Subject: Electric blade clutch for our ride-on mower

We build ride-on mowers and need an electric clutch with a built-in brake. It sits on the engine crankshaft and drives the deck belt. We will take 50,000 a year and aim to pay about 55 dollars each.

The clutch stands on the flat face of our traction pulley; all heights are from there towards the shaft's free end. The shaft is 1 1/8 inch and ends at 55 mm. Its 1/4 inch key ends at 22 mm. Our centre bolt clamps with 34 kN through a 40 mm washer. Non-rotating parts must clear the traction pulley by 2 mm. A loose chassis tab, 10 mm wide and 6 mm thick, stands 83 mm from the shaft and reaches 20 mm high, to stop anything turning that shouldn't.

Blade speed fixes the belt pulley: 134 mm outside, for B or 5L belts, centred at 59 mm. Everything except lead and plug must fit a 230 mm circle and 80 mm of height, and weigh under 6 kg.

The engine runs to 3,600 rpm, counterclockwise seen from the free end. The clutch must hold 105 N m at 12 V when hot, with 2,000 N of belt pull, and still engage hot at 10.5 V. It may draw 5.5 A at 12 V, cold. The harness ends in two 6.3 x 0.8 mm blades in a latched T-shaped socket.

When switched off, the blades must stop within 5 seconds from full speed. Their inertia, seen at the clutch, is 0.06 kg m².

The mowers live in dust and wet grass and get hosed down. Dealers should be able to make good 0.8 mm of wear with hand tools, without taking the clutch off.

The maker is a metal pressing and machining shop. Its presses take flat sheet up to 7 mm and cannot pierce forgings.

**Design reasoning**

## What the mower asks

I draw the free end of the shaft up, with height 0 on the traction pulley.

- **Drive:** 105 N m hot, through dry faces that may wear.
- **Stop:** the blades' 0.06 kg m², and about 0.004 for the pulley and armature that turn with them, at 377 rad/s within 5 s need 0.064 × 377 / 5 = 4.8 N m of brake torque.
- **Engage:** the magnet must overcome whatever applies the brake, hot and at 10.5 V.
- **Belt:** 2,000 N sideways at height 59.

Stopping and engaging pull against each other: a stronger brake is harder to release.

## Where the magnet goes, and how it grips

| Question | Chosen | Rejected, and why |
|---|---|---|
| Magnet position | Below the pulley, 149 mm rotor | Inside the pulley. The groove root is at radius 53, leaving about 48 for the magnet. Torque goes with radius cubed: (48/74.5)³ × 115 = 31 N m |
| Coil | Stationary | Turning with the rotor, which needs slip rings in dust and water |
| Flux path | Four crossings of the working gap | Two crossings give half the pull for the same flux. Doubling the shell and rotor-ring sections adds about 1.2 kg, to 6.4 kg |
| Armature drive | Leaf springs | Splines, which rattle and need separate return springs |
| Brake | The leaves press the armature on a fixed steel lip | A separate lined brake, whose extra pieces the price does not allow |

The rotor has two rows of arc slots and the armature one row between them. The four facing rings total about 6,900 mm² at a mean radius of 56 mm. At 1.4 T they pull 5.4 kN. Less 0.23 kN of leaf force, at a friction of 0.4, that gives about 116 N m. My estimate is 115 N m with the coil at 120 °C and 130 N m cold.

The shell's inner wall, 4.65 mm after turning, has 1,276 mm² for 2.4 mWb: 1.9 T, close to saturation. That sets 5 mm sheet.

## Coil and clearances

The coil has 266 turns of 0.9 mm wire, 94 m long. Resistance is 0.0172 × 94 / 0.636 = 2.54 ohms, so it draws 4.7 A cold. At 120 °C that falls to 3.4 A, or 900 ampere-turns. The two 0.35 mm radial clearances between shell and rotor use about 260 of these, so both poles are turned after pressing.

## One set of leaves for drive, return and brake

Twelve leaves, 0.6 × 11 mm, lie in six packs of two. Between rivet heads they are 46.5 mm long. Each has a rate of 12EI/L³ = 4.9 N/mm, together 58 N/mm. They sit 3.5 mm from their free shape, which gives 203 N on the lip. At radius 72.8 mm and a friction of 0.4 the brake torque is 5.9 N m.

I stop there because I estimate only 275 N of pull-in across a 0.6 mm gap, hot and at 10.5 V.

The packs run tangentially, 26 mm from the axis, so counterclockwise drive puts them in tension. At 130 N m each leaf carries 130 / 0.026 / 12 = 417 N. Bending is 3Etδ/L² = 670 MPa when pulled in. Tension and its offset bring the total to about 810 MPa.

## The stack on the shaft

The keyed rotor takes heights 0 to 25. A stepped sleeve carries the pulley bearing's inner ring, at 48 to 62. The sleeve ends at 61, so the washer clamps the ring, clear of the 55 mm shaft end. The ring bears on about 181 mm² of washer: 34,000 / 181 = 188 MPa. The sleeve has no keyway, since the key ends at 22.

The pulley bearing's middle is 4 mm below the belt's, so 2,000 N tilts it with only 8 N m. The field bearing sits in the back plate's cup, nested inside the rotor's inner pole, which saves height.

## Resetting the gap in place

Three studs carry the brake shroud between coil springs and lock nuts. One turn moves an ear 1.06 mm. Three windows let a feeler gauge reach the 0.4 mm gap. The shroud's 142 mm lip passes over the 134 mm pulley. The stud tips, at 46, stay below the belt.

## Making the pieces at 50,000 a year

| Piece | Material | Process and what it asks |
|---|---|---|
| Back plate | DC01, 3 mm | Blank, draw, pierce; bore the bearing seat after welding |
| Field shell | DD11, 5 mm (the model still has DC01, which ends at 3 mm) | Draw a channel, turn the poles, drill; cheaper in steel than turning from solid |
| Brake shroud | DC01, 2 mm | Draw, restrike, pierce; sloping gussets |
| Armature | DD11, 5.8 mm (DC01 in the model too) | Blank from 6 mm, face, counterbore, zinc plate |
| Rotor | C10 | Forge with 7° draft, turn, broach; slots milled 6 mm wide, as the presses cannot pierce forgings |
| Pulley | C45 | Forge with hub and trough, turn, drill |
| Sleeve | C45 | Turn from tube, grind |
| Leaves | Spring steel | Stamp from hardened strip, crank, phosphate |
| Adjusting springs | Spring steel | Coil with closed ends |
| Studs, rivets | C10C | Cold head; roll the stud's knurl and thread |
| Bobbin | PA6-GF30 | Injection mould |
| Connector housing | PA6 | Injection mould |
| Winding | Copper | Wind on the bobbin |

**Bought:** sealed bearings 6007 and 6908 (C4), circlip, nylon-insert nuts, terminals, grommet, epoxy, leads, sleeving and cable tie.

## Order of assembly

1. Weld the shell to the back plate, placed by two pips; bore the seat and coat.
2. Press in studs and grommet. Lay in the wound bobbin, pot it, sleeve the leads and tie them.
3. Press in and stake the field bearing; press in the rotor.
4. Rivet leaves to armature, then to pulley. The hub rivets' tails are reached through the empty bearing seat.
5. Press the bearing on the sleeve and both into the pulley; fit the circlip. Press this group into the rotor.
6. Add springs, shroud and nuts; set the gap. Fit the connector and test.

## Check against the brief

| Target | Verdict |
|---|---|
| 230 mm circle, 80 mm height | Met: 206 and 70 mm |
| Under 6 kg | Met: 5.2 kg |
| 2 mm clear of traction pulley | Met: 3 mm |
| Shaft, key, bolt and washer | Sizes met: 28.6 mm bore, 6.38 mm keyway, stack 62 mm high. Not shown: the washer's bending over the ring's 37 mm mouth; its thickness must be asked |
| Chassis tab | Met: 11.5 mm slot for 10 mm |
| Belt pulley | Met: 134 mm, 34° B groove, centre at 59 |
| 3,600 rpm, counterclockwise | Leaves pull in tension; running to be tested |
| 2,000 N belt pull | To be tested; about 155 MPa estimated in the pulley, whose fatigue limit must be worked out first |
| 105 N m hot | To be tested; 115 estimated, if friction is 0.4. At 0.27 it is only 78, so the faces must be proved to keep 0.37, or the magnet must gain pull |
| Engages hot at 10.5 V | To be tested; 275 N estimated against 203 when new and about 250 after 0.8 mm of wear. The brake needs leaves of over 325, hence a stronger magnet |
| 5.5 A at 12 V | Met: 4.7 A |
| Harness blades and socket | Blades met: 6.3 mm receptacles. The T-shaped housing's fit and latch need checking on the buyer's socket drawing |
| Stop within 5 s | **Missed at the worst case.** 4.1 s as drawn, 5.3 s with the worst lengths and widest gap, about 7.9 s if friction also falls to 0.27 |
| 0.8 mm wear, reset in place | Travel met: 1 mm; pull-in and leaf life when worn are not shown |
| Dust and hosing | To be tested; coil potted, bearings sealed, but the plug has no seal of its own and needs one, or a dry place agreed with the buyer |
| Maker's presses | Met: 6 mm sheet at most, of 7 |
| 55 dollars | Not costed, nor is capacity for 50,000 a year shown; both must be worked out, with the rotor's 12 milled slots. Served by the shared springs, pressed shell and standard bearings |

**A weak spot I don't accept:**
- Brake margin is traded for sure engagement; deck drag will help, but I don't count on it. Blades still turning after 5 s can maim. Before release the leaves must press more than 1.6 times as hard as drawn and still last, and the magnet must be strong enough to overcome them, worn and hot at 10.5 V, within 5.5 A cold. At 1.6 times, 7.9 s only just becomes 5, and the 0.27 is a guess, so stops must also be timed with wet faces. The model has neither change yet: it still has the leaves that press with 203 N and the magnet estimated to pull 275 N.

**Weak spots still open:**
- After 1 mm of wear the leaves reach about 1,040 MPa at 130 N m, so their life needs testing, after a fatigue sum for the stronger leaves.
- The friction faces are open and can rust, which shifts the friction; leaves and magnet must be sized for its range, measured wet and rusted.
- Bearing and circlip play takes the brake down to about 5.4 N m, or 4.5 s; the stronger leaves must make this up.

design.py (build123d, millimetres) builds the pieces and their assembly, and ends with product, the parts list, where each made piece names the folder of its shop programs. Its other words: bodies: what moves as one, the first standing still; joins: how the copies of a body hold; joints: a tree, each at 0 in the pose drawn; after: joints that move first; holds_by: the pair that keeps a setting, or hand, or load; stops: copies that meet at the end of a range; followers: pushed along until they touch; springs: their two ends; cables: drawn only; order: each copy with the way it comes from, and how far; show: about six seconds of the product at work; stands: false if it is held, hung or bolted down; mounted: what a wall, door or bench holds; part_of: the larger machine; in_place: wound, tied or threaded where it sits; yearly: how many are made in a year; spec: the ratings, loads, sizes and flows of such a product; tolerances: datums, sizes and fits that matter, by piece.

FILE: design.py
"""Electromagnetic PTO clutch-brake for a ride-on mower, 12 V, pulley up and released."""
from math import acos, atan2, cos, degrees, hypot, radians, sin, tan

from build123d import *


# Bearings, retaining ring and crankshaft
BEARING_BORE, BEARING_D, BEARING_W, BEARING_Z, BEARING_EDGE = 35, 62, 14, 48, 1  # ISO 15, 6007
SEAL_BORE, SEAL_D, SEAL_SUNK = 41.2, 55.6, 0.2
SEAL_T, SEAL_PLAY = 1.2, 0.05
FIELD_BORE, FIELD_LAND, FIELD_W, FIELD_Z, FIELD_EDGE = 40, 47, 12, 10, 0.6  # ISO 15, 6908
FIT, PRESS = 0.01, 0.05  # interference of the bearing rings and of the sleeve
FIELD_K6, FIELD_SEAT_K6 = (0.002, 0.018), (-0.015, 0.004)  # ISO 286; these fits leave a C4 bearing 0.02 of its play
PULLEY_K5, PULLEY_SEAT_M6 = (0.002, 0.013), (-0.024, -0.005)
SEAT_D = BEARING_D - FIT
RING_T, RING_BORE, GROOVE_D, GROOVE_W, RING_PLAY = 2, 54.5, 65, 2.15, 0.05  # DIN 984, 62 x 2
RING_ANGLE, RING_GAP, EYE_R, EYE_ANGLE, EYE_D = -53.5, 27, 29, 19.5, 2.2
SCALLOP_W, SCALLOPS = 9, [(46, 29.8), (78.5, 29.2), (111, 28.8)]  # angle from the gap, radius reached
BORE, KEY_W, KEY_TO = 28.6, 6.38, 17.35  # ANSI B17.1, 1 1/8 inch shaft with a 1/4 inch key
CHAMFER, LEAD_IN = 0.5, 1

# Heights along the axis
TOP, ARMATURE_TOP = 70, 41.2
LEAF_T, PACK, ARMATURE_T, GAP = 0.6, 2, 5.8, 0.4  # the leaves lie in packs of two
LEAF_DROP = 1  # from the pulley down to the armature
LEAF_SET = 3.5  # the leaves are sprung so far from their free shape: 200 N on the brake, 5.9 N m at a friction of 0.4
HUB_Z = ARMATURE_TOP + PACK * LEAF_T + LEAF_DROP
ARMATURE_Z = ARMATURE_TOP - ARMATURE_T
FACE_Z = ARMATURE_Z - GAP
SHOULDER_Z, RING_Z = FIELD_Z + FIELD_W, BEARING_Z + BEARING_W
GROOVE_Z = RING_Z + RING_T + RING_PLAY - GROOVE_W

# Studs, springs and nuts, 3/8-24 UNF
STUD_R, STUD_ANGLES, STUD_L, STUD_D, PITCH = 91, (-90, 30, 150), 38, 25.4 * 3 / 8, 25.4 / 24
THREAD_L, STUD_HEAD_D, STUD_HEAD_H, STUD_HEAD_EDGE, STUD_HOLE, KNURL_D = 24, 17, 3, 1, 10, 10.08
SPRING_D, SPRING_WIRE, SPRING_COILS, SPRING_FREE, BACK_OFF = 16, 2.2, 3, 22, 3
NUT_AF, NUT_HEX, NUT_H, NUT_TURNS = 14.3, 8.5, 11.3, (16, -15, -15)  # ASME B18.16.6
CROWN_D, CROWN_MOUTH, CROWN_EDGE, INSERT_D, INSERT_H = 14, 11.5, 0.8, 12.6, 2.3

# Back plate: the tab has the slot for the mower's restraint; the rotor's hub stands PLATE_Z proud of all that is fixed
TAB_ANGLE, TAB_CORNER, SLOT_ANGLE, SLOT_FROM, SLOT_TO, SLOT_W = -100, 18, -106, 79, 87, 11.5
PLATE_R, PLATE_EAR, PLATE_T, PLATE_Z, EAR_Z, STEP_R, STEP_W, PLATE_BEND = 63, 9.5, 3, 3, 8, 68, 8, 4
CUP_R, CUP_Z, CUP_BEND, CUP_HOLE = 30.6, SHOULDER_Z - 0.3, 1.5, 55  # as drawn, before the seat is bored
STAKES, STAKE_W, STAKE_BITE, STAKE_REACH, STAKE_H = 6, 5, 0.8, 1.5, 1.3
PIP_ANGLES, PIP_D, PIP_H = (100, 260), 6, 1.2  # they place the field shell, one way only
LEAD_ANGLE, RELIEF_W, FINGER_ANGLE, FINGER_R, FINGER_W, TIE_HOLE_R, TIE_HOLE = 180, 14, 199, 76.5, 12, 70.5, 5
PLATE_TOP, EAR_TOP, SHEET_R = PLATE_Z + PLATE_T, EAR_Z + PLATE_T, 120
PLATE_LINE = [(0, CUP_Z), (CUP_R, CUP_Z, CUP_BEND), (CUP_R, PLATE_Z, 2 * PLATE_T), (STEP_R, PLATE_Z, PLATE_BEND + PLATE_T),
              (STEP_R + STEP_W, EAR_Z, PLATE_BEND), (SHEET_R, EAR_Z)]  # the underside

# Field shell and coil: 266 turns are 94 m of wire and 2.54 ohms, which draw 4.7 A through the mower's switch and fuse
COIL_R, SHELL_W, SHELL_T, SHELL_TOP, SHELL_BEND, POLE_GAP = 56, 30, 5, 30, 3, 0.35  # the gap is turned off the drawn walls
PIP_HOLE, PIP_DEPTH, DRILL_ANGLE = 6.2, 1.6, 118  # blind, so that the shell's floor holds the liquid resin
BOBBIN_W, BOBBIN_H, BOBBIN_T, FEET, FOOT_D, FOOT_H, NOTCH_W = 19, 17, 1.2, 3, 2, 1.5, 6.5
WINDING_W, WIRE_D, LAYERS, TURNS, POTTING_TOP = 17.5, 0.9, 19, 14, 29.9
LEAD_HOLE, LEAD_DIP, GROMMET_D, GROMMET_LIP, GROMMET_PITCH, SQUEEZE = 8, 40, 10, 1.2, 3.2, 0.4
PIP_TIP = PIP_DEPTH + PIP_HOLE / 2 / tan(radians(DRILL_ANGLE / 2))
FLOOR_Z, CHANNEL = PLATE_TOP + SHELL_T, (COIL_R - SHELL_W / 2, COIL_R + SHELL_W / 2)
BOBBIN_Z, BOBBIN_R, MOULD_DRAFT = FLOOR_Z + FOOT_H, COIL_R - BOBBIN_W / 2, 0.6
OUTLET = Pos(CHANNEL[1] - SHELL_T - SHELL_BEND, 0, FLOOR_Z + SHELL_BEND) * Rot(Y=90 + LEAD_DIP) * Pos(0, 0, SHELL_BEND)  # through the outer bend

# Rotor and sleeve: at a friction of 0.4 the four pole rings carry 130 N m cold and 115 with the coil at 120 C, net of the
# leaves' lift; hot, they pull the armature off the shroud with 360 N across 0.6 mm, and with 275 N at 10.5 V
ROTOR_D, POLE_BORE, POLE_Z, FACE_T, BOSS_D, SOCKET_D = 149, 72, 14, 4, 46, 50
WEB_Z, WEB_TOP, FORGE_DRAFT, FORGE_FILLET = 26.5, 31.5, 7, 3
ROTOR_SLOT_W, ROTOR_BRIDGE, ROTOR_SLOTS = 6, 3, [(47, 0), (67.5, 30)]  # radius, angle of the first bridge
SLEEVE_Z, SLEEVE_L, SLEEVE_BORE = 25, 36, 28.65
SLEEVE_D = 40  # the sleeve's body carries the centre bolt's 34 kN from the inner ring to the rotor

# Armature, leaves and rivets: the leaves pull the pulley counterclockwise
LEAF_W, LEAF_END, LEAF_CORNER = 11, 6, 3
LEAVES, LEAF_R, LEAF_L, LEAF_HEEL, LEAF_BOW = 6, 26, 56, 5, 280
ARMATURE_D, ARMATURE_SLOT_R, ARMATURE_SLOT_W, ARMATURE_BRIDGE, COUNTERBORE = 149, 57.5, 6, 9, 9
RIVET_D, RIVET_HOLE, RIVET_HEAD, RIVET_HEAD_H, RIVET_EDGE = 5, 5.2, 9.5, 1.7, 1.4
FLOOR_T, TAIL_D, TAIL_H = 2, 7.5, 1.6  # the steel under each rivet's tail, and the tail
RIVET_R, RIVET_ANGLE = hypot(LEAF_R, LEAF_L), degrees(atan2(LEAF_L, LEAF_R))
LEAF_ANGLES, LEAF_RAMP = [k * 360 / LEAVES for k in range(LEAVES)], (LEAF_L - RIVET_HEAD) / 2
LEAF_OUTLINE = [(-LEAF_W / 2, -LEAF_W / 2, LEAF_HEEL), (LEAF_W / 2, -LEAF_W / 2, LEAF_HEEL),
                (LEAF_W / 2, LEAF_L + LEAF_END, LEAF_CORNER), (-LEAF_W / 2, LEAF_L + LEAF_END, LEAF_CORNER)]

# Pulley, in one piece with its hub: an RMA B groove of 34 degrees, for B and 5L belts
PULLEY_D, RIM_W, RIM_H, PULLEY_EDGE, HUB_D = 134, 1.8, 0.4, 0.4, 69.5
BELT_Z, BELT_W, BELT_DEPTH, ROOT_RADIUS, FLANK = 59, 16.2, 14, 3, tan(radians(17))
TROUGH_R, TROUGH_Z, TROUGH_EDGE, TROUGH_BLEND, HUB_BLEND = 45.5, 52, 4.5, 3, 4.5
PULLEY_Z, SPIGOT_D, SPIGOT_BLEND, HUB_HOLE, RELIEF_D, RELIEF_Z = 48.5, 76, 2, 41, 57, 47
TROUGH_DRAFT = tan(radians(5))  # the trough is left as forged
ROOT_R, ROOT_W = PULLEY_D / 2 - BELT_DEPTH, BELT_W - 2 * BELT_DEPTH * FLANK
DISH_Z = TOP - RIM_H - (PULLEY_D / 2 - RIM_W - TROUGH_R) * FLANK
BELT_LINE = [(PULLEY_D / 2, BELT_Z - BELT_W / 2, PULLEY_EDGE), (ROOT_R, BELT_Z - ROOT_W / 2, ROOT_RADIUS),
             (ROOT_R, BELT_Z + ROOT_W / 2, ROOT_RADIUS), (PULLEY_D / 2, BELT_Z + BELT_W / 2, PULLEY_EDGE)]
TROUGH_LINE = [(TROUGH_R, DISH_Z, TROUGH_EDGE), (TROUGH_R - (DISH_Z - TROUGH_Z) * TROUGH_DRAFT, TROUGH_Z, TROUGH_BLEND),
               (HUB_D / 2 + (TOP - TROUGH_Z) * TROUGH_DRAFT, TROUGH_Z, HUB_BLEND)]

# Brake shroud
SHROUD_T, SHROUD_BORE, LIP_D, FLANGE_D, FLANGE_Z, EAR_R, EAR_REACH = 2, 154, 142, 167.5, 28.5, 8, 95
GUSSET_ANGLE, GUSSET_TIP, GUSSET_R, GUSSET_BLEND, GUSSET_L = 11, 85, 2.8, 0.8, 12
WINDOW_ANGLES, WINDOW_Z, WINDOW_L, WINDOW_H = (0, 120, 240), 36, 40, 5  # for the feeler gauge
SPOT_R, SPOT_ANGLE, SPOT_D, SPOT_DEPTH = 89, -98, 6, 0.2
EAR_HOLE = 10.5
FLANGE_TOP = FLANGE_Z + SHROUD_T
SHROUD_LINE = [(0, ARMATURE_TOP), (SHROUD_BORE / 2, ARMATURE_TOP, SHROUD_T), (SHROUD_BORE / 2, FLANGE_Z, 2 * SHROUD_T),
               (SHEET_R, FLANGE_Z)]  # the underside

# Leads and connector: a cable tie holds the sleeved leads against the back plate's finger
LEAD_D, SLEEVING_T = 2.5, 0.4
TIE_Z, TIE_W, TIE_T, TIE_HEAD = 8.5, 3.6, 1, (5, 6, 3.5)
SLEEVING_R = LEAD_D + SLEEVING_T
TIE_R = FINGER_R + SLEEVING_R
ROUTE = [(-66.5, -40.5, 7.5), (-59, -50.5, 6.5), (-57, -56.5, 6.8), (-57, -64, 8.5), (-53.5, -73, 12.5), (-45, -83, 17),
         (-30.5, -94, 21), (-14.5, -103.5, 26)]  # beyond the tie
LEAD_BOWS = [((-4, -103, 32), (8, 1, 4)), ((-4, -105.5, 27.5), (8, 0, 2))]  # place and direction of each lead beyond the sleeving
PLUG_L, BAR_W, BAR_H, STEM_W, STEM_H, PLUG_EDGE, PLUG_SHOULDER = 24, 9.6, 6.2, 6, 9.6, 0.6, 1.6
CATCH_Z, CATCH_L, CATCH_W, CATCH_H = 6.5, 8, 6, 1.2
CAVITY, NECK, NECK_Z, LEDGE_Z, NECK_OFFSET, FLOAT = (8, 4.2), (7.6, 3.1), 13, 16, 0.35, 0.3  # for DIN 46340 receptacles
BLADE, CONTACT_L, LANCE_W, LANCE_H, GRIP_D, GRIP_L = (6.3, 0.8, 8), 10, 2, 2.15, 3.1, 4
WAYS = [way * Pos(0, -NECK_OFFSET) for way in (Pos(0, BAR_H / 2), Pos(0, -STEM_H / 2) * Rot(Z=90))]
PLUG_AT = Pos(10.5, -103, 32.5) * Rot(Z=2) * Rot(Y=135) * Rot(Z=57)
UP, DOWN = (0, 0, 1), (0, 0, -1)


def around(r, angle, z=0):
    return Vector(r * cos(radians(angle)), r * sin(radians(angle)), z)


def tie_window():
    """The corners of the square hole in the back plate's finger."""
    corners = [around(TIE_HOLE_R, FINGER_ANGLE) + around(TIE_HOLE * sin(radians(45)), FINGER_ANGLE + a) for a in range(45, 360, 90)]
    return [(p.X, p.Y, TIE_T / 2) for p in corners]


def outline(points):
    """A face with corners (x, y), or (x, y, radius) where they are rounded."""
    with BuildSketch() as sketch:
        Polygon(*[p[:2] for p in points], align=None)
        for x, y, radius in (p for p in points if len(p) == 3):
            fillet(sketch.vertices().sort_by_distance((x, y))[0], radius)
    return sketch.sketch


def skin(line, t):
    """The other side of a sheet: the line moved t to its left."""
    ways = [(Vector(b[:2]) - Vector(a[:2])).normalized() for a, b in zip(line, line[1:])]
    points = []
    for p, a, b in zip(line, ways[:1] + ways, ways + ways[-1:]):
        mitre = (a + b) * t / (1 + a.dot(b))
        points.append((p[0] - mitre.Y, p[1] + mitre.X, *[r - t if a.cross(b).Z > 0 else r + t for r in p[2:]]))
    return points


def turned(points):
    """The solid that an outline of (r, z) sweeps round the axis."""
    with BuildPart() as part:
        with BuildSketch(Plane.XZ):
            add(outline(points))
        revolve()
    return part.part


def under(line, t):
    """All that lies under a round pressing, up to t above its underside."""
    return turned([(SHEET_R, -TOP), (0, -TOP), *skin(line, t)])


def tube(bore, d, height, z=0):
    return turned([(bore / 2, z), (d / 2, z), (d / 2, z + height), (bore / 2, z + height)])


def eared(r, ear, reach):
    """A disc with a round ear at each stud, and straight flanks tangent to disc and ear."""
    a = degrees(acos((r - ear) / reach))
    with BuildSketch() as sketch:
        Circle(r)
        with PolarLocations(reach, len(STUD_ANGLES), STUD_ANGLES[0]):
            Circle(ear)
            Polygon(around(r, -a) - (reach, 0), around(ear, -a), around(ear, a), around(r, a) - (reach, 0), align=None)
    return sketch.sketch


def slot_line(r, width, bridge, start):
    """The middle line of a flux slot that follows a bridge at the angle start."""
    land = degrees((bridge + width) / r)
    with BuildLine():
        return CenterArc((0, 0), r, start + land / 2, 360 / LEAVES - land)


def flux_slots(r, width, bridge, start):
    with BuildSketch() as sketch:
        line = slot_line(r, width, bridge, start)
        with PolarLocations(0, LEAVES):
            SlotArc(line, width)
    return sketch.sketch


def plate_form(t):
    """All that lies under the back plate, up to t above its underside: the cup, the step and two half-sheared pips."""
    with BuildPart() as part:
        add(under(PLATE_LINE, t))
        with BuildSketch(Plane.XY.offset(PLATE_Z + t)), Locations(*[around(COIL_R, a) for a in PIP_ANGLES]):
            Circle(PIP_D / 2)
        extrude(amount=PIP_H)
    return part.part


def make_back_plate(staked=True):
    stud, root = around(STUD_R, STUD_ANGLES[0] - TAB_ANGLE), around(PLATE_R, -60)
    end, outward = stud.X + PLATE_EAR, (Align.MIN, Align.CENTER)
    tab = [(0, 0), (root.X, root.Y), (end, root.Y + (end - root.X) * tan(radians(30)), TAB_CORNER), (end, stud.Y)]
    with BuildPart() as part:
        add(plate_form(PLATE_T))
        add(plate_form(0), mode=Mode.SUBTRACT)
        with BuildSketch():
            add(eared(PLATE_R, PLATE_EAR, STUD_R))
            add(outline(tab), rotation=TAB_ANGLE)
            with Locations(Rot(Z=FINGER_ANGLE)):
                RectangleRounded(FINGER_R, FINGER_W, PLATE_T, align=outward)
            add(outline(tie_window()), mode=Mode.SUBTRACT)
            with Locations(around(PLATE_R + RELIEF_W / 2, LEAD_ANGLE)):  # room for the grommet
                Circle(RELIEF_W / 2, mode=Mode.SUBTRACT)
            with Locations(around((SLOT_FROM + SLOT_TO) / 2, SLOT_ANGLE)):
                SlotCenterToCenter(SLOT_TO - SLOT_FROM, SLOT_W, rotation=SLOT_ANGLE, mode=Mode.SUBTRACT)
        extrude(amount=TOP, mode=Mode.INTERSECT)
        Hole(CUP_HOLE / 2)
        with Locations(*[around(STUD_R, a) for a in STUD_ANGLES]):
            Hole(STUD_HOLE / 2)
        Cylinder(SEAT_D / 2, 2 * SHOULDER_Z, mode=Mode.SUBTRACT)
        if staked:  # a punch ploughs up the seat's straight wall, and folds its chips over the field bearing's outer ring
            with BuildSketch(Plane.XY.offset(FIELD_Z)):
                with PolarLocations(BEARING_D / 2 - STAKE_REACH, STAKES):
                    lugs = Rectangle(STAKE_REACH + STAKE_BITE, STAKE_W, align=outward)
            extrude(amount=-FIELD_Z, mode=Mode.SUBTRACT)
            extrude(Pos(0, 0, FIELD_Z) * lugs, amount=-STAKE_H)
    return part.part


def channel(wall, top=SHELL_TOP):
    """The field shell's U, wall inside its outer face."""
    half, z, bend = SHELL_W / 2 - wall, PLATE_TOP + wall, SHELL_BEND + SHELL_T - wall
    return [(COIL_R - half, top), (COIL_R - half, z, bend), (COIL_R + half, z, bend), (COIL_R + half, top)]


def outlet(depth):
    """The leads' passage, from inside the shell to a depth in its wall."""
    return OUTLET * tube(0, LEAD_HOLE, SHELL_BEND + depth, -SHELL_BEND)


def make_field_shell():
    with BuildPart() as part:
        with BuildSketch(Plane.XZ):
            add(outline(channel(0) + channel(SHELL_T)[::-1]))
            with Locations((COIL_R, 0)):
                Rectangle(SHELL_W - 2 * POLE_GAP, 2 * SHELL_TOP, mode=Mode.INTERSECT)
        revolve()
        with Locations(*[around(COIL_R, a, PLATE_TOP) for a in PIP_ANGLES]):
            add(turned([(0, 0), (PIP_HOLE / 2, 0), (PIP_HOLE / 2, PIP_DEPTH), (0, PIP_TIP)]), mode=Mode.SUBTRACT)
        add(Rot(Z=LEAD_ANGLE) * outlet(SHELL_T), mode=Mode.SUBTRACT)
    return part.part


def spool(width):
    """The room between the bobbin's flanges, which taper for the mould's slides."""
    r, low, high, lean = BOBBIN_R + BOBBIN_T, BOBBIN_T, BOBBIN_H - BOBBIN_T, width * tan(radians(2 * MOULD_DRAFT))
    return [(r, low, BOBBIN_T / 4), (r + width, low - lean), (r + width, high + lean), (r, high, BOBBIN_T / 4)]


def bobbin_bore():
    return [(BOBBIN_R - BOBBIN_H * tan(radians(MOULD_DRAFT)), BOBBIN_H), (BOBBIN_R, 0)]


def make_bobbin():
    with BuildPart() as part:
        with BuildSketch(Plane.XZ):
            Polygon(*bobbin_bore(), (BOBBIN_R + BOBBIN_W, 0), (BOBBIN_R + BOBBIN_W, BOBBIN_H), align=None)
            add(outline(spool(BOBBIN_W)), mode=Mode.SUBTRACT)
        revolve()
        with Locations((BOBBIN_R + 1.5 * BOBBIN_T, 0)):  # the leads' way out
            Box(BOBBIN_W, NOTCH_W, BOBBIN_H, align=(Align.MIN, Align.CENTER, Align.CENTER), mode=Mode.SUBTRACT)
        with BuildSketch():  # feet let the resin run underneath
            with PolarLocations(COIL_R, FEET, 180 / FEET):
                Circle(FOOT_D / 2)
        extrude(amount=-FOOT_H, taper=MOULD_DRAFT)
    return part.part


def make_winding():
    return turned(spool(WINDING_W))  # the ring that the turns fill


def make_potting():
    lead_z = BOBBIN_Z + BOBBIN_T - LEAD_D / 2
    with BuildPart() as part:
        add([turned(channel(SHELL_T, POTTING_TOP)), outlet(0)])
        with Locations((0, 0, BOBBIN_Z)):
            add([make_bobbin(), make_winding()], mode=Mode.SUBTRACT)
        with Locations((COIL_R + LEAD_D / 2, 0, lead_z)):  # where the leads lie in the resin
            Box(WINDING_W, GROMMET_PITCH + LEAD_D, LEAD_D, mode=Mode.SUBTRACT)
        with Locations(OUTLET):
            Box(LEAD_D, GROMMET_PITCH + LEAD_D, 2 * LEAD_D, mode=Mode.SUBTRACT)
    return part.part


def make_grommet():
    """Shank and flange, drawn free: squeezed on the leads and in the shell, it holds the resin back."""
    r, flange, top = LEAD_HOLE / 2 + SQUEEZE, GROMMET_D / 2, SHELL_T + GROMMET_LIP
    with BuildPart() as part:
        with BuildSketch(Plane.XZ):
            Polygon((0, 0), (r - CHAMFER, 0), (r, CHAMFER), (r, SHELL_T), (flange, SHELL_T), (flange, top), (0, top), align=None)
        revolve()
        with GridLocations(0, GROMMET_PITCH, 1, 2):
            Hole((LEAD_D - SQUEEZE) / 2)
    return part.part


def make_stud():
    # The neck is drawn at the knurl's mean diameter; its teeth reach 10.4 and cut into the plate
    with BuildPart() as part:
        with BuildSketch(Plane.XZ):
            Polygon((0, -STUD_HEAD_H), (STUD_HEAD_D / 2, -STUD_HEAD_H), (STUD_HEAD_D / 2, 0), (KNURL_D / 2, 0), (KNURL_D / 2, PLATE_T),
                    (STUD_D / 2, PLATE_T + LEAD_IN), (STUD_D / 2, STUD_L), (0, STUD_L), align=None)
        revolve()
        fillet(part.edges().sort_by(Axis.Z)[0], STUD_HEAD_EDGE)
        chamfer(part.edges().sort_by(Axis.Z)[-1], LEAD_IN)
    return part.part


def make_adjusting_spring():
    return tube(SPRING_D - 2 * SPRING_WIRE, SPRING_D, FLANGE_Z - EAR_TOP)


def make_lock_nut():
    r = CROWN_D / 2
    with BuildPart() as part:
        with BuildSketch():
            RegularPolygon(NUT_AF / 2, 6, major_radius=False)
        extrude(amount=NUT_H)
        with BuildSketch(Plane.XZ):  # chamfered corners, and the crown rolled over the insert
            add(outline([(0, 0), (r, 0), (r + 2, LEAD_IN), (r + 2, NUT_HEX - LEAD_IN), (r, NUT_HEX), (r, NUT_H, CROWN_EDGE), (0, NUT_H)]))
        revolve(mode=Mode.INTERSECT)
        with Locations((0, 0, NUT_H)):
            CounterBoreHole(STUD_D / 2, CROWN_MOUTH / 2, NUT_H - NUT_HEX)
        add(make_nut_insert(), mode=Mode.SUBTRACT)
    return part.part

def make_nut_insert():
    return tube(STUD_D, INSERT_D, INSERT_H, NUT_HEX)  # its bore is undersize until the stud forces a thread into it

def recess(boss, shoulder, floor, mouth):
    """A forged hollow, from the shoulder of one of the rotor's bosses to the mouth of its inner pole."""
    inner, outer = (abs(floor - z) * tan(radians(FORGE_DRAFT)) for z in (shoulder, mouth))
    return [(boss / 2, shoulder), (boss / 2 + inner, floor, FORGE_FILLET), (POLE_BORE / 2 - outer, floor, FORGE_FILLET), (POLE_BORE / 2, mouth)]


def make_rotor():
    bore, journal, seat, rim = BORE / 2, (FIELD_BORE + FIT) / 2, SLEEVE_D / 2, ROTOR_D / 2
    with BuildPart() as part:
        with BuildSketch(Plane.XZ) as sketch:
            Polygon((bore, 0), (journal, 0), (journal, POLE_Z), (rim, POLE_Z), (rim, FACE_Z), (seat, FACE_Z),
                    (seat, SLEEVE_Z), (bore, SLEEVE_Z), align=None)
            levels = sketch.vertices().group_by(Axis.Y)
            chamfer(levels[0] + levels[-1], CHAMFER)
            add(outline([(journal, POLE_Z), (journal, SHOULDER_Z), *recess(BOSS_D, SHOULDER_Z, WEB_Z, POLE_Z)]), mode=Mode.SUBTRACT)
            add(outline(recess(SOCKET_D, FACE_Z, WEB_TOP, FACE_Z)), mode=Mode.SUBTRACT)
            with Locations((CHANNEL[0], 0)):
                Rectangle(SHELL_W, FACE_Z - FACE_T, align=Align.MIN, mode=Mode.SUBTRACT)
        revolve()
        with BuildSketch():
            add([flux_slots(r, ROTOR_SLOT_W, ROTOR_BRIDGE, start) for r, start in ROTOR_SLOTS])
            Rectangle(KEY_TO, KEY_W, align=(Align.MIN, Align.CENTER))
        extrude(amount=FACE_Z, mode=Mode.SUBTRACT)
    return part.part


def make_sleeve():
    bore, body, journal, shoulder = SLEEVE_BORE / 2, (SLEEVE_D + PRESS) / 2, (BEARING_BORE + FIT) / 2, BEARING_Z - SLEEVE_Z
    with BuildPart() as part:
        with BuildSketch(Plane.XZ) as sketch:
            Polygon((bore, 0), (body, 0), (body, shoulder), (journal, shoulder), (journal, SLEEVE_L), (bore, SLEEVE_L), align=None)
            levels = sketch.vertices().group_by(Axis.Y)
            chamfer(levels[0] + levels[-1], CHAMFER)
        revolve()
    return part.part


def make_armature():
    with BuildPart() as part:
        with BuildSketch():
            Circle(ARMATURE_D / 2)
            Circle(POLE_BORE / 2, mode=Mode.SUBTRACT)
            add(flux_slots(ARMATURE_SLOT_R, ARMATURE_SLOT_W, ARMATURE_BRIDGE, RIVET_ANGLE), mode=Mode.SUBTRACT)
        extrude(amount=ARMATURE_T)
        with PolarLocations(RIVET_R, LEAVES, RIVET_ANGLE), Locations(Rot(X=180)):
            CounterBoreHole(RIVET_HOLE / 2, COUNTERBORE / 2, ARMATURE_T - FLOOR_T)
    return part.part


def make_leaf_spring():
    """As it sits: a strip that is cranked upward when free, sprung down into an S between pulley and armature."""
    line = [(-LEAF_W, 0), ((LEAF_L - LEAF_RAMP) / 2, 0, LEAF_BOW), ((LEAF_L + LEAF_RAMP) / 2, -LEAF_DROP, LEAF_BOW + LEAF_T),
            (LEAF_L + LEAF_W, -LEAF_DROP)]
    with BuildPart() as part:
        with BuildSketch(Plane.YZ):
            add(outline(line + skin(line, LEAF_T)[::-1]))
        extrude(amount=LEAF_W, both=True)
        with BuildSketch():
            add(outline(LEAF_OUTLINE))
        extrude(amount=LEAF_W, both=True, mode=Mode.INTERSECT)
        with Locations((0, 0), (0, LEAF_L)):
            Hole(RIVET_HOLE / 2)
    return part.part


def make_rivet(upset=True):
    grip, hanging = PACK * LEAF_T + FLOOR_T, (Align.CENTER, Align.CENTER, Align.MAX)
    tail = TAIL_D if upset else RIVET_D
    with BuildPart() as part:
        with BuildSketch():
            Circle(RIVET_HEAD / 2)
        extrude(amount=RIVET_HEAD_H)
        fillet(part.edges().sort_by(Axis.Z)[-1], RIVET_EDGE)
        Cylinder(RIVET_D / 2, grip, align=hanging)  # upsetting also swells the shank to fill its holes
        with Locations((0, 0, -grip)):
            Cylinder(tail / 2, TAIL_H * (TAIL_D / tail) ** 2, align=hanging)
    return part.part


def make_pulley():
    r, lip, spigot = PULLEY_D / 2, PULLEY_D / 2 - RIM_W, SPIGOT_D / 2
    with BuildPart() as part:
        with BuildSketch(Plane.XZ) as sketch:
            add(outline([(HUB_HOLE / 2, HUB_Z), (spigot, HUB_Z), (spigot, PULLEY_Z, SPIGOT_BLEND), (r, PULLEY_Z, PULLEY_EDGE), *BELT_LINE,
                         (r, TOP, PULLEY_EDGE), (lip, TOP), (lip, TOP - RIM_H), *TROUGH_LINE, (HUB_D / 2, TOP), (SEAT_D / 2, TOP),
                         (SEAT_D / 2, BEARING_Z), (RELIEF_D / 2, BEARING_Z), (RELIEF_D / 2, RELIEF_Z), (HUB_HOLE / 2, RELIEF_Z)]))
            chamfer(sketch.vertices().group_by(Axis.Y)[-1].sort_by(Axis.X)[:2], PULLEY_EDGE)  # the hub's rim
        revolve()
        add(tube(RELIEF_D, GROOVE_D, GROOVE_W, GROOVE_Z), mode=Mode.SUBTRACT)
        with Locations((0, 0, BEARING_Z)), PolarLocations(LEAF_R, LEAVES):
            CounterBoreHole(RIVET_HOLE / 2, COUNTERBORE / 2, BEARING_Z - HUB_Z - FLOOR_T)
    return part.part


def shroud_form(t):
    """All that lies under the shroud, up to t above its underside: the cup, two gussets at each ear, and a coined spot."""
    ridge = GUSSET_R - SHROUD_T + t
    apex, spread = 2 * ridge - GUSSET_R, GUSSET_L * tan(radians(30))
    foot = Pos(GUSSET_TIP, 0, FLANGE_TOP) * Rot(Y=-45) * Pos(0, 0, -GUSSET_L / 2)
    with BuildPart() as part:
        add(under(SHROUD_LINE, t))
        with BuildSketch(*[Rot(Z=a + side * GUSSET_ANGLE) * foot for a in STUD_ANGLES for side in (-1, 1)]):
            add(outline([(apex, 0, ridge), (apex - GUSSET_L, spread), (apex - GUSSET_L, -spread)]))
        extrude(amount=1.5 * GUSSET_L)
        fillet(part.edges(Select.NEW), GUSSET_BLEND + SHROUD_T - t)
        with Locations(around(SPOT_R, SPOT_ANGLE, FLANGE_Z + t)):
            Hole(SPOT_D / 2, SPOT_DEPTH)
    return part.part


def make_brake_shroud():
    with BuildPart() as part:
        add(shroud_form(SHROUD_T))
        add(shroud_form(0), mode=Mode.SUBTRACT)
        with BuildSketch():
            add(eared(FLANGE_D / 2, EAR_R, EAR_REACH))
            Circle(LIP_D / 2, mode=Mode.SUBTRACT)
        extrude(amount=TOP, mode=Mode.INTERSECT)
        with Locations(*[around(STUD_R, a) for a in STUD_ANGLES]):
            Hole(EAR_HOLE / 2)
        with BuildSketch(*[Plane.YZ.rotated((0, 0, a)) for a in WINDOW_ANGLES]):
            with Locations((0, WINDOW_Z)):
                SlotOverall(WINDOW_L, WINDOW_H)
        extrude(amount=FLANGE_D / 2, mode=Mode.SUBTRACT)
    return part.part


def inner_ring(bore, land, width, edge):
    r = land / 2 - SEAL_PLAY
    return turned([(bore / 2, 0, edge), (r, 0), (r, width), (bore / 2, width, edge)])


def outer_ring(land, width, edge):
    # One solid with the room that balls and cage take
    return turned([(land / 2, 0), (BEARING_D / 2, 0, edge), (BEARING_D / 2, width, edge), (land / 2, width)])


def make_field_bearing_inner_ring():
    return inner_ring(FIELD_BORE, FIELD_LAND, FIELD_W, FIELD_EDGE)


def make_field_bearing_outer_ring():
    return outer_ring(FIELD_LAND, FIELD_W, FIELD_EDGE)


def make_pulley_bearing_inner_ring():
    return inner_ring(BEARING_BORE, SEAL_BORE, BEARING_W, BEARING_EDGE)


def make_pulley_bearing_outer_ring():
    with BuildPart() as part:
        add(outer_ring(SEAL_BORE, BEARING_W, BEARING_EDGE))
        with Locations((0, 0, 0), (0, 0, BEARING_W)):
            Cylinder(SEAL_D / 2, 2 * (SEAL_T + SEAL_SUNK), mode=Mode.SUBTRACT)
    return part.part


def make_bearing_seal():
    return tube(SEAL_BORE, SEAL_D, SEAL_T)


def make_retaining_ring():
    with BuildPart() as part:
        with BuildSketch():
            Circle(GROOVE_D / 2)
            Circle(RING_BORE / 2, mode=Mode.SUBTRACT)
            Polygon((0, 0), around(GROOVE_D, -RING_GAP / 2), around(GROOVE_D, RING_GAP / 2), align=None, mode=Mode.SUBTRACT)
            with Locations(around(EYE_R, -EYE_ANGLE), around(EYE_R, EYE_ANGLE)):
                Circle(EYE_D / 2, mode=Mode.SUBTRACT)
            with Locations(*[Rot(Z=side * angle) * Pos(reach, 0) for angle, reach in SCALLOPS for side in (-1, 1)]):
                RectangleRounded(SCALLOP_W, SCALLOP_W, SCALLOP_W / 3, align=(Align.MAX, Align.CENTER), mode=Mode.SUBTRACT)
        extrude(amount=RING_T)
    return part.part


def route():
    """The middle of the sleeving: from the grommet, straight through the tie, and on round the front stud."""
    start, way = Plane(Rot(Z=LEAD_ANGLE) * OUTLET).offset(SHELL_T + GROMMET_LIP), around(1, FINGER_ANGLE + 90)
    before, after = (around(TIE_R, FINGER_ANGLE, TIE_Z) + way * side * TIE_W for side in (-1, 1))
    with BuildLine() as path:
        Spline(start.origin, before, tangents=(start.z_dir, way), tangent_scalars=(1, 1.4))
        Line(before, after)
        Spline(after, *ROUTE, tangents=(way, Vector(ROUTE[-1]) - Vector(ROUTE[-2])))
    return path.wire()


def make_sleeving():
    path = route()
    with BuildPart() as part:
        with BuildSketch(Plane(path @ 0, z_dir=path % 0)):
            Circle(SLEEVING_R)
            Circle(LEAD_D, mode=Mode.SUBTRACT)
        sweep(path=path)
    return part.part


def make_cable_tie():
    """As tied: through the finger's hole and round the sleeving, its head on top."""
    inner, outer, low, high = TIE_HOLE_R + TIE_HOLE / 2, TIE_R + SLEEVING_R, TIE_Z - SLEEVING_R, TIE_Z + SLEEVING_R
    with BuildPart() as part:
        with BuildSketch(Plane.XZ):
            loop = outline([(inner, low, TIE_T / 2), (outer, low, LEAD_D), (outer, high, LEAD_D), (inner, high, TIE_T / 2)])
            offset(loop, TIE_T)
            add(loop, mode=Mode.SUBTRACT)
        extrude(amount=TIE_W / 2, both=True)
        with Locations((TIE_R, 0, high)):
            Box(*TIE_HEAD, align=(Align.CENTER, Align.CENTER, Align.MIN))
    return part.part


def cavities(front):
    """The terminals' cavities behind, or in front of, the ledge that their lances catch on."""
    with BuildPart() as part:
        with BuildSketch(Plane.XY.offset(PLUG_L if front else 0)), Locations(*WAYS), Locations((0, NECK_OFFSET)):
            RectangleRounded(*CAVITY, PLUG_EDGE)
        extrude(amount=LEDGE_Z - PLUG_L if front else NECK_Z, taper=MOULD_DRAFT)
        if not front:
            with BuildSketch(Plane.XY.offset(NECK_Z)), Locations(*WAYS):
                RectangleRounded(*NECK, PLUG_EDGE)
            extrude(amount=LEDGE_Z - NECK_Z)
    return part.part


def make_connector_housing():
    half = [(STEM_W / 2, -STEM_H, PLUG_EDGE), (STEM_W / 2, 0, PLUG_EDGE), (BAR_W / 2, 0, PLUG_EDGE), (BAR_W / 2, BAR_H, PLUG_SHOULDER)]
    with BuildPart() as part:
        for length in (-CATCH_Z, PLUG_L - CATCH_Z):
            with BuildSketch(Plane.XY.offset(CATCH_Z)):
                add(outline(half + [(-x, y, r) for x, y, r in half[::-1]]))
            extrude(amount=length, taper=MOULD_DRAFT)
        with BuildSketch(Plane.YZ), Locations((BAR_H, CATCH_Z)):  # the catch for the mating housing's latch
            Polygon((-PLUG_EDGE, 0), (CATCH_H, 0), (-PLUG_EDGE, CATCH_L), align=None)
        extrude(amount=CATCH_W / 2, both=True)
        add([cavities(False), cavities(True)], mode=Mode.SUBTRACT)
    return part.part


def make_terminal():
    """A flat receptacle as crimped: insulation grip, wire barrel, stop, lance and contact box."""
    r, stop = LEAD_D / 2, NECK_Z - 1
    with BuildPart() as part:
        add(turned([(r, 0), (GRIP_D / 2, 0), (GRIP_D / 2, GRIP_L), (r, 1.5 * GRIP_L), (r, stop), (0, stop), (0, GRIP_L), (r, GRIP_L)]))
        with BuildSketch(Plane.XY.offset(stop)):
            RectangleRounded(NECK[0] - FLOAT, NECK[1] - FLOAT, 2 * PLUG_EDGE)
        extrude(amount=CONTACT_L)
        with BuildSketch(Plane.YZ):
            Polygon((0, stop), (LANCE_H, stop), (LANCE_H, NECK_Z - FLOAT), (0, NECK_Z - FLOAT), align=None)
            Polygon((r, LEDGE_Z), (LANCE_H, LEDGE_Z), (r, stop + CONTACT_L), align=None)
        extrude(amount=LANCE_W / 2, both=True)
        with Locations((0, 0, stop + CONTACT_L)):
            Box(*BLADE, align=(Align.CENTER, Align.CENTER, Align.MAX), mode=Mode.SUBTRACT)  # rolled springs grip the blade
    return part.part


if __name__ == "__main__":
    stud, spring, nut, insert = make_stud(), make_adjusting_spring(), make_lock_nut(), make_nut_insert()
    leaf, rivet, seal, terminal = make_leaf_spring(), make_rivet(), make_bearing_seal(), make_terminal()
    packs = [Rot(Z=a) * Pos(LEAF_R, 0, HUB_Z - PACK * LEAF_T) for a in LEAF_ANGLES]
    nuts = [Pos(around(STUD_R, a, FLANGE_TOP)) * Rot(Z=turn) for a, turn in zip(STUD_ANGLES, NUT_TURNS)]
    coil = Rot(Z=LEAD_ANGLE) * Pos(0, 0, BOBBIN_Z)
    assembly = Compound(children=[
        Location() * make_back_plate(),  # Back plate-1
        Location() * make_field_shell(),  # Field shell-1
        coil * make_bobbin(),  # Bobbin-1
        coil * make_winding(),  # Winding-1
        Rot(Z=LEAD_ANGLE) * make_potting(),  # Potting-1
        Rot(Z=LEAD_ANGLE) * OUTLET * make_grommet(),  # Grommet-1
        Pos(0, 0, FIELD_Z) * make_field_bearing_outer_ring(),  # Field bearing outer ring-1
        Pos(0, 0, FIELD_Z) * make_field_bearing_inner_ring(),  # Field bearing inner ring-1
        *[Pos(around(STUD_R, a, EAR_Z)) * stud for a in STUD_ANGLES],  # Stud
        *[Pos(around(STUD_R, a, EAR_TOP)) * spring for a in STUD_ANGLES],  # Adjusting spring
        *[place * nut for place in nuts],  # Lock nut
        *[place * insert for place in nuts],  # Nut insert
        Location() * make_brake_shroud(),  # Brake shroud-1
        Rot(Z=-90) * make_rotor(),  # Rotor-1
        Pos(0, 0, SLEEVE_Z) * make_sleeve(),  # Sleeve-1
        Pos(0, 0, ARMATURE_Z) * make_armature(),  # Armature-1
        *[place * Pos(0, 0, k * LEAF_T) * leaf for k in range(PACK) for place in packs],  # Leaf spring
        *[place * Rot(X=180) * rivet for place in packs],  # Rivet
        *[place * Pos(0, LEAF_L, PACK * LEAF_T - LEAF_DROP) * rivet for place in packs],  # Rivet
        Location() * make_pulley(),  # Pulley-1
        Pos(0, 0, BEARING_Z) * make_pulley_bearing_outer_ring(),  # Pulley bearing outer ring-1
        Pos(0, 0, BEARING_Z) * make_pulley_bearing_inner_ring(),  # Pulley bearing inner ring-1
        *[Pos(0, 0, z) * seal for z in (BEARING_Z + SEAL_SUNK, RING_Z - SEAL_SUNK - SEAL_T)],  # Bearing seal
        Rot(Z=RING_ANGLE) * Pos(0, 0, RING_Z) * make_retaining_ring(),  # Retaining ring-1
        Location() * make_sleeving(),  # Sleeving-1
        Rot(Z=FINGER_ANGLE) * make_cable_tie(),  # Cable tie-1
        PLUG_AT * make_connector_housing(),  # Connector housing-1
        *[PLUG_AT * way * terminal for way in WAYS],  # Terminal
    ])


def lead(way, side, bow):
    """From one end of the winding, under it in the resin, through the grommet and the sleeving to a terminal."""
    path, mouth = route(), Plane(PLUG_AT * way)
    beside, outward = around(side * GROMMET_PITCH / 2, LEAD_ANGLE + 90), around(1, LEAD_ANGLE)
    hole = Plane(Pos(beside) * Rot(Z=LEAD_ANGLE) * OUTLET)
    splice = around(COIL_R - side * WINDING_W / 4, LEAD_ANGLE, BOBBIN_Z + BOBBIN_T) + beside
    points = [(splice, outward + DOWN), (splice + outward * LEAD_D - (0, 0, LEAD_D / 2), outward),
              (hole.origin, hole.z_dir), (hole.offset(SHELL_T).origin, hole.z_dir)]
    for t in (k / 20 for k in range(1, 21)):
        points.append((path @ t + Vector(0, 0, side).cross(path % t).normalized() * LEAD_D / 2, path % t))
    points += [bow, (mouth.origin, mouth.z_dir), (mouth.offset(GRIP_L).origin, mouth.z_dir)]
    return {"d": LEAD_D, "finish": "black plastic", "through": [["field", *point] for point in points]}


def copies(name, count, first=1):
    return [f"{name}-{k}" for k in range(first, first + count)]


def made(folder, material, finish, **more):
    return {"folder": folder, "material": material, "finish": finish, **more}


def bought(name, material, finish, **more):
    return {"bought": name, "material": material, "finish": finish, **more}


def put(names, way, travel):
    return {"put": names, "from": way, "travel": travel}


def thread(male, z0, z1):
    return [{"male": male, "d": STUD_D, "pitch": PITCH, "from": [0, 0, z0], "to": [0, 0, z1]}]


def fit(d, z, size):
    return {"at": [-d / 2, 0, z], "size": size}


def ring_fit(d, drawn, z, limits):
    """A bearing's journal or seat: limits on the ring's size d, for a face that is drawn off it."""
    return fit(d + drawn, z, [round(limit - drawn, 3) for limit in limits])


def level(r, z):
    return {"at": [0, r, z], "place": 0.05}


STUDS, SPRINGS, NUTS, INSERTS = (copies(name, len(STUD_ANGLES)) for name in ("Stud", "Adjusting spring", "Lock nut", "Nut insert"))
LEAF_SPRINGS, HUB_RIVETS, ARMATURE_RIVETS = copies("Leaf spring", PACK * LEAVES), copies("Rivet", LEAVES), copies("Rivet", LEAVES, LEAVES + 1)
SEALS, TERMINALS = copies("Bearing seal", 2), copies("Terminal", 2)
BLACK, NUT = "#1c1c1e paint", "nylon insert lock nut 3/8-24 UNF"
PULLEY_BEARING, FIELD_BEARING = "sealed ball bearing 6007-2RS C4, 35 x 62 x 14", "sealed ball bearing 6908-2RS C4, 40 x 62 x 12"

product = {
    "name": "Electromagnetic PTO clutch-brake, 12 V",
    "yearly": 50000,
    "part_of": "ride-on mower",
    "stands": False,
    "mounted": ["Back plate-1"],  # the unit hangs on the crankshaft by its rotor; the mower only keeps this plate from turning

    "pieces": {
        "Back plate": made("back_plate", "steel DC01", BLACK, set=True),
        "Field shell": made("field_shell", "steel DC01", BLACK),
        "Bobbin": made("bobbin", "PA6-GF30", "white plastic"),
        "Winding": made("winding", "copper", "copper"),  # enamelled wire, class 180
        "Stud": made("stud", "cold-heading steel C10C", "blackened steel", threads=thread(True, STUD_L - THREAD_L, STUD_L)),
        "Adjusting spring": made("adjusting_spring", "spring steel", "blackened steel"),
        "Brake shroud": made("brake_shroud", "steel DC01", BLACK),
        "Rotor": made("rotor", "cold-heading steel C10C", "blackened steel"),
        "Sleeve": made("sleeve", "steel C45", "steel"),
        "Armature": made("armature", "steel DC01", "zinc steel"),
        "Leaf spring": made("leaf_spring", "spring steel", "blackened steel", flexible=True),
        "Rivet": made("rivet", "cold-heading steel C10C", "zinc steel", set=True),
        "Pulley": made("pulley", "steel C45", BLACK),
        "Connector housing": made("connector_housing", "PA6", "black plastic"),
        "Potting": bought("epoxy potting resin, class H", "epoxy", "#7a2a1c plastic"),
        "Grommet": bought("two-wire sealing grommet for an 8 mm hole", "rubber EPDM", "black rubber"),
        "Field bearing outer ring": bought(FIELD_BEARING, "bearing steel 100Cr6", "steel"),
        "Field bearing inner ring": bought(FIELD_BEARING, "bearing steel 100Cr6", "steel"),
        "Pulley bearing outer ring": bought(PULLEY_BEARING, "bearing steel 100Cr6", "steel"),
        "Pulley bearing inner ring": bought(PULLEY_BEARING, "bearing steel 100Cr6", "steel"),
        "Bearing seal": bought(PULLEY_BEARING, "rubber NBR", "#573229 plastic"),
        "Retaining ring": bought("internal circlip with lugs DIN 984 62 x 2", "spring steel", "blackened steel", flexible=True),
        "Lock nut": bought(NUT, "steel", "zinc steel", threads=thread(False, 0, NUT_HEX)),
        "Nut insert": bought(NUT, "PA6", "dark grey plastic"),
        "Sleeving": bought("PVC sleeving 5 x 0.4", "PVC", "black plastic", flexible=True),
        "Cable tie": bought("cable tie 3.6 x 100, heat-stabilised", "PA6", "black plastic", flexible=True),
        "Terminal": bought("flat receptacle 6.3 x 0.8 with lance, DIN 46340, 15 A", "brass C260", "tin"),
    },
    "bodies": {
        "field": ["Back plate-1"],
        "rotor": ["Rotor-1", "Sleeve-1", "Field bearing inner ring-1", "Pulley bearing inner ring-1"],
        "pulley": ["Pulley-1", "Pulley bearing outer ring-1", "Retaining ring-1", *SEALS, *LEAF_SPRINGS, *HUB_RIVETS],
        "armature": ["Armature-1", *ARMATURE_RIVETS],
        "shroud": ["Brake shroud-1"],
        **{f"nut {k}": pair for k, pair in enumerate(zip(NUTS, INSERTS), 1)},
    },
    "joins": [
        ["Field shell-1", "Back plate-1", "weld"],  # two ring seams by laser from below, through the plate into the shell's floor
        ["Grommet-1", "Field shell-1", "press"],
        ["Cable tie-1", "Back plate-1", "tie"],
        ["Cable tie-1", "Sleeving-1", "tie"],
        ["Winding-1", "Bobbin-1", "linked"],
        ["Potting-1", "Field shell-1", "glue"],
        ["Potting-1", "Bobbin-1", "glue"],
        ["Field bearing outer ring-1", "Back plate-1", "press"],  # and staked in six places
        ["Field bearing inner ring-1", "Rotor-1", "press"],
        ["Sleeve-1", "Rotor-1", "press"],
        ["Pulley bearing inner ring-1", "Sleeve-1", "press"],
        ["Pulley bearing outer ring-1", "Pulley-1", "press"],
        *[[name, "Back plate-1", "press"] for name in STUDS],
        *[[name, "Pulley-1", "stake"] for name in HUB_RIVETS],
        *[[name, "Armature-1", "stake"] for name in ARMATURE_RIVETS],
        *[[*pair, "crimp"] for pair in zip(NUTS, INSERTS)],
        *[[name, "Connector housing-1", "snap"] for name in TERMINALS],
    ],
    "joints": [
        {"name": "engine", "type": "hinge", "on": "field", "moves": "rotor", "at": [0, 0, FIELD_Z + FIELD_W / 2], "axis": UP},
        {"name": "slip", "type": "hinge", "on": "rotor", "moves": "pulley", "at": [0, 0, BEARING_Z + BEARING_W / 2], "axis": UP},
        # The armature has no guide but the leaves, and its stroke is the gap as set, 0.3 to 0.6 in service
        {"name": "pull in", "type": "slide", "on": "pulley", "moves": "armature", "at": [0, 0, ARMATURE_Z], "axis": DOWN, "range": [0, GAP]},
        {"name": "gap", "type": "slide", "on": "field", "moves": "shroud", "at": [0, 0, FLANGE_Z], "axis": DOWN, "range": [-BACK_OFF, GAP]},
        # The nuts set the shroud, from clear of the armature to a shut gap; worn faces let them go 1 mm further down,
        # and for dismantling they come right off
        *[{"name": f"adjust {k}", "type": "screw", "on": "field", "moves": f"nut {k}", "at": around(STUD_R, a, FLANGE_TOP), "axis": DOWN,
           "pitch": PITCH, "range": [-360 * BACK_OFF / PITCH, 360 * GAP / PITCH], "after": {"pull in": GAP},
           "holds_by": [f"Nut insert-{k}", f"Stud-{k}"]} for k, a in enumerate(STUD_ANGLES, 1)],
    ],
    "stops": [{"joint": "pull in", "at": 0, "between": ["Armature-1", "Brake shroud-1"]},
              {"joint": "pull in", "at": GAP, "between": ["Armature-1", "Rotor-1"]}],
    "followers": [{"joint": "gap", "between": ["Brake shroud-1", *NUTS], "toward": -1}],
    "springs": [
        *[{"copy": name, "from": ["field", around(STUD_R, a, EAR_TOP)], "to": ["shroud", around(STUD_R, a, FLANGE_Z)]}
          for name, a in zip(SPRINGS, STUD_ANGLES)],
        *[{"copy": name, "from": ["pulley", around(LEAF_R, a, z)], "to": ["armature", around(RIVET_R, RIVET_ANGLE + a, z - LEAF_DROP)]}
          for name, (a, z) in zip(LEAF_SPRINGS, [(a, HUB_Z - k * LEAF_T) for k in reversed(range(PACK)) for a in LEAF_ANGLES])],
    ],
    "cables": [lead(way, side, bow) for way, side, bow in zip(WAYS, (1, -1), LEAD_BOWS)],  # spliced to the wire, crimped in the terminals
    "order": [
        {"put": ["Back plate-1"]},
        put(["Field shell-1"], UP, 30),
        put(STUDS, DOWN, 45),
        put(["Grommet-1"], Plane(Rot(Z=LEAD_ANGLE) * OUTLET).z_dir, 25),
        {"group": "coil", "steps": [{"put": ["Bobbin-1"]}, {"put": ["Winding-1"], "in_place": "wound"}]},
        put(["@coil"], UP, 55),
        {"put": ["Potting-1"], "in_place": "poured"},
        {"put": ["Sleeving-1"], "in_place": "threaded"},
        {"put": ["Cable tie-1"], "in_place": "tied"},
        put(["Field bearing outer ring-1", "Field bearing inner ring-1"], DOWN, 25),
        put(["Rotor-1"], UP, 90),
        {"group": "output", "steps": [
            {"put": ["Pulley-1"]},
            {"group": "sprung armature", "steps": [
                {"put": ["Armature-1"]}, put(LEAF_SPRINGS[:LEAVES], UP, 5), put(LEAF_SPRINGS[LEAVES:], UP, 5), put(ARMATURE_RIVETS, UP, 12)]},
            put(["@sprung armature"], DOWN, 45),
            put(HUB_RIVETS, DOWN, 15),
            {"group": "carrier", "steps": [
                {"put": ["Sleeve-1"]}, put(["Pulley bearing outer ring-1", "Pulley bearing inner ring-1", *SEALS], UP, 15)]},
            put(["@carrier"], UP, 50),
            put(["Retaining ring-1"], UP, 75)]},
        put(["@output"], UP, 145),
        put(SPRINGS, UP, 40),
        put(["Brake shroud-1"], UP, 50),
        put(NUTS + INSERTS, UP, 60),
        {"group": "connector", "steps": [{"put": ["Connector housing-1"]}, put(TERMINALS, -Plane(PLUG_AT).z_dir, 30)]},
        put(["@connector"], [0, -1, 0], 30),
    ],
    "show": [
        {"move": {"engine": 180, "slip": -180}, "seconds": 1, "steady": True},
        {"move": {"engine": 270, "slip": -270, "pull in": GAP}, "seconds": 0.5, "steady": True},
        {"move": {"engine": 900}, "seconds": 3.5, "steady": True},
        {"move": {"engine": 990, "slip": -315, "pull in": 0}, "seconds": 0.5, "steady": True},
        {"move": {"engine": 1080, "slip": -405}, "seconds": 0.5, "steady": True},
    ],
    "tolerances": {  # the levels that are held to 0.05 set the leaves' preload
        "Pulley": {"datums": [[SEAT_D / 2 - 1, 0, BEARING_Z]],
                   "features": [ring_fit(BEARING_D, -FIT, BEARING_Z + BEARING_W / 2, PULLEY_SEAT_M6),
                                level(SPIGOT_D / 2 - 2, HUB_Z), level(GROOVE_D / 2 - 0.5, GROOVE_Z + GROOVE_W)]},
        "Back plate": {"datums": [[COIL_R, 0, PLATE_TOP], [SEAT_D / 2, 0, FIELD_Z + FIELD_W / 2]],
                       "features": [ring_fit(BEARING_D, -FIT, FIELD_Z + FIELD_W / 2, FIELD_SEAT_K6)]},
        "Field shell": {"datums": [[COIL_R, 0, PLATE_TOP], [CHANNEL[1] - POLE_GAP, 0, SHELL_TOP - 5]],
                        "features": [fit(2 * r, SHELL_TOP - 5, "js9") for r in (CHANNEL[0] + POLE_GAP, CHANNEL[1] - POLE_GAP)]},
        "Armature": {"datums": [[ARMATURE_D / 2 - 2, 0, ARMATURE_T]], "features": [level(ARMATURE_D / 2 - 2, 0)]},
        "Rotor": {"datums": [[COIL_R, 0, FACE_Z]],
                  "features": [ring_fit(FIELD_BORE, FIT, FIELD_Z + FIELD_W / 2, FIELD_K6), fit(SLEEVE_D, WEB_TOP, "JS7"), fit(BORE, POLE_Z, "H8"),
                               *[fit(2 * r, SHELL_TOP - 5, "js9") for r in CHANNEL], level(SLEEVE_D / 2 - 1, SLEEVE_Z),
                               *[{"at": [KEY_TO - 1, side * KEY_W / 2, POLE_Z], "place": 0.014} for side in (-1, 1)]]},
        "Sleeve": {"datums": [[SLEEVE_D / 2 - 2, 0, 0]],
                   "features": [fit(SLEEVE_D + PRESS, WEB_TOP - SLEEVE_Z, "js6"), fit(SLEEVE_BORE, SLEEVE_L / 2, "H9"),
                                ring_fit(BEARING_BORE, FIT, SLEEVE_L - BEARING_W / 2, PULLEY_K5), level(SLEEVE_D / 2 - 1, BEARING_Z - SLEEVE_Z)]},
    },
    "spec": {"volts": 12, "watts": 56, "rpm": 3600, "grams": 5200,
             "loads": [{"joint": "slip", "newton_metres": 105}, {"on": "Pulley-1", "newtons": 2000, "way": [0, 1, 0]}]},
}
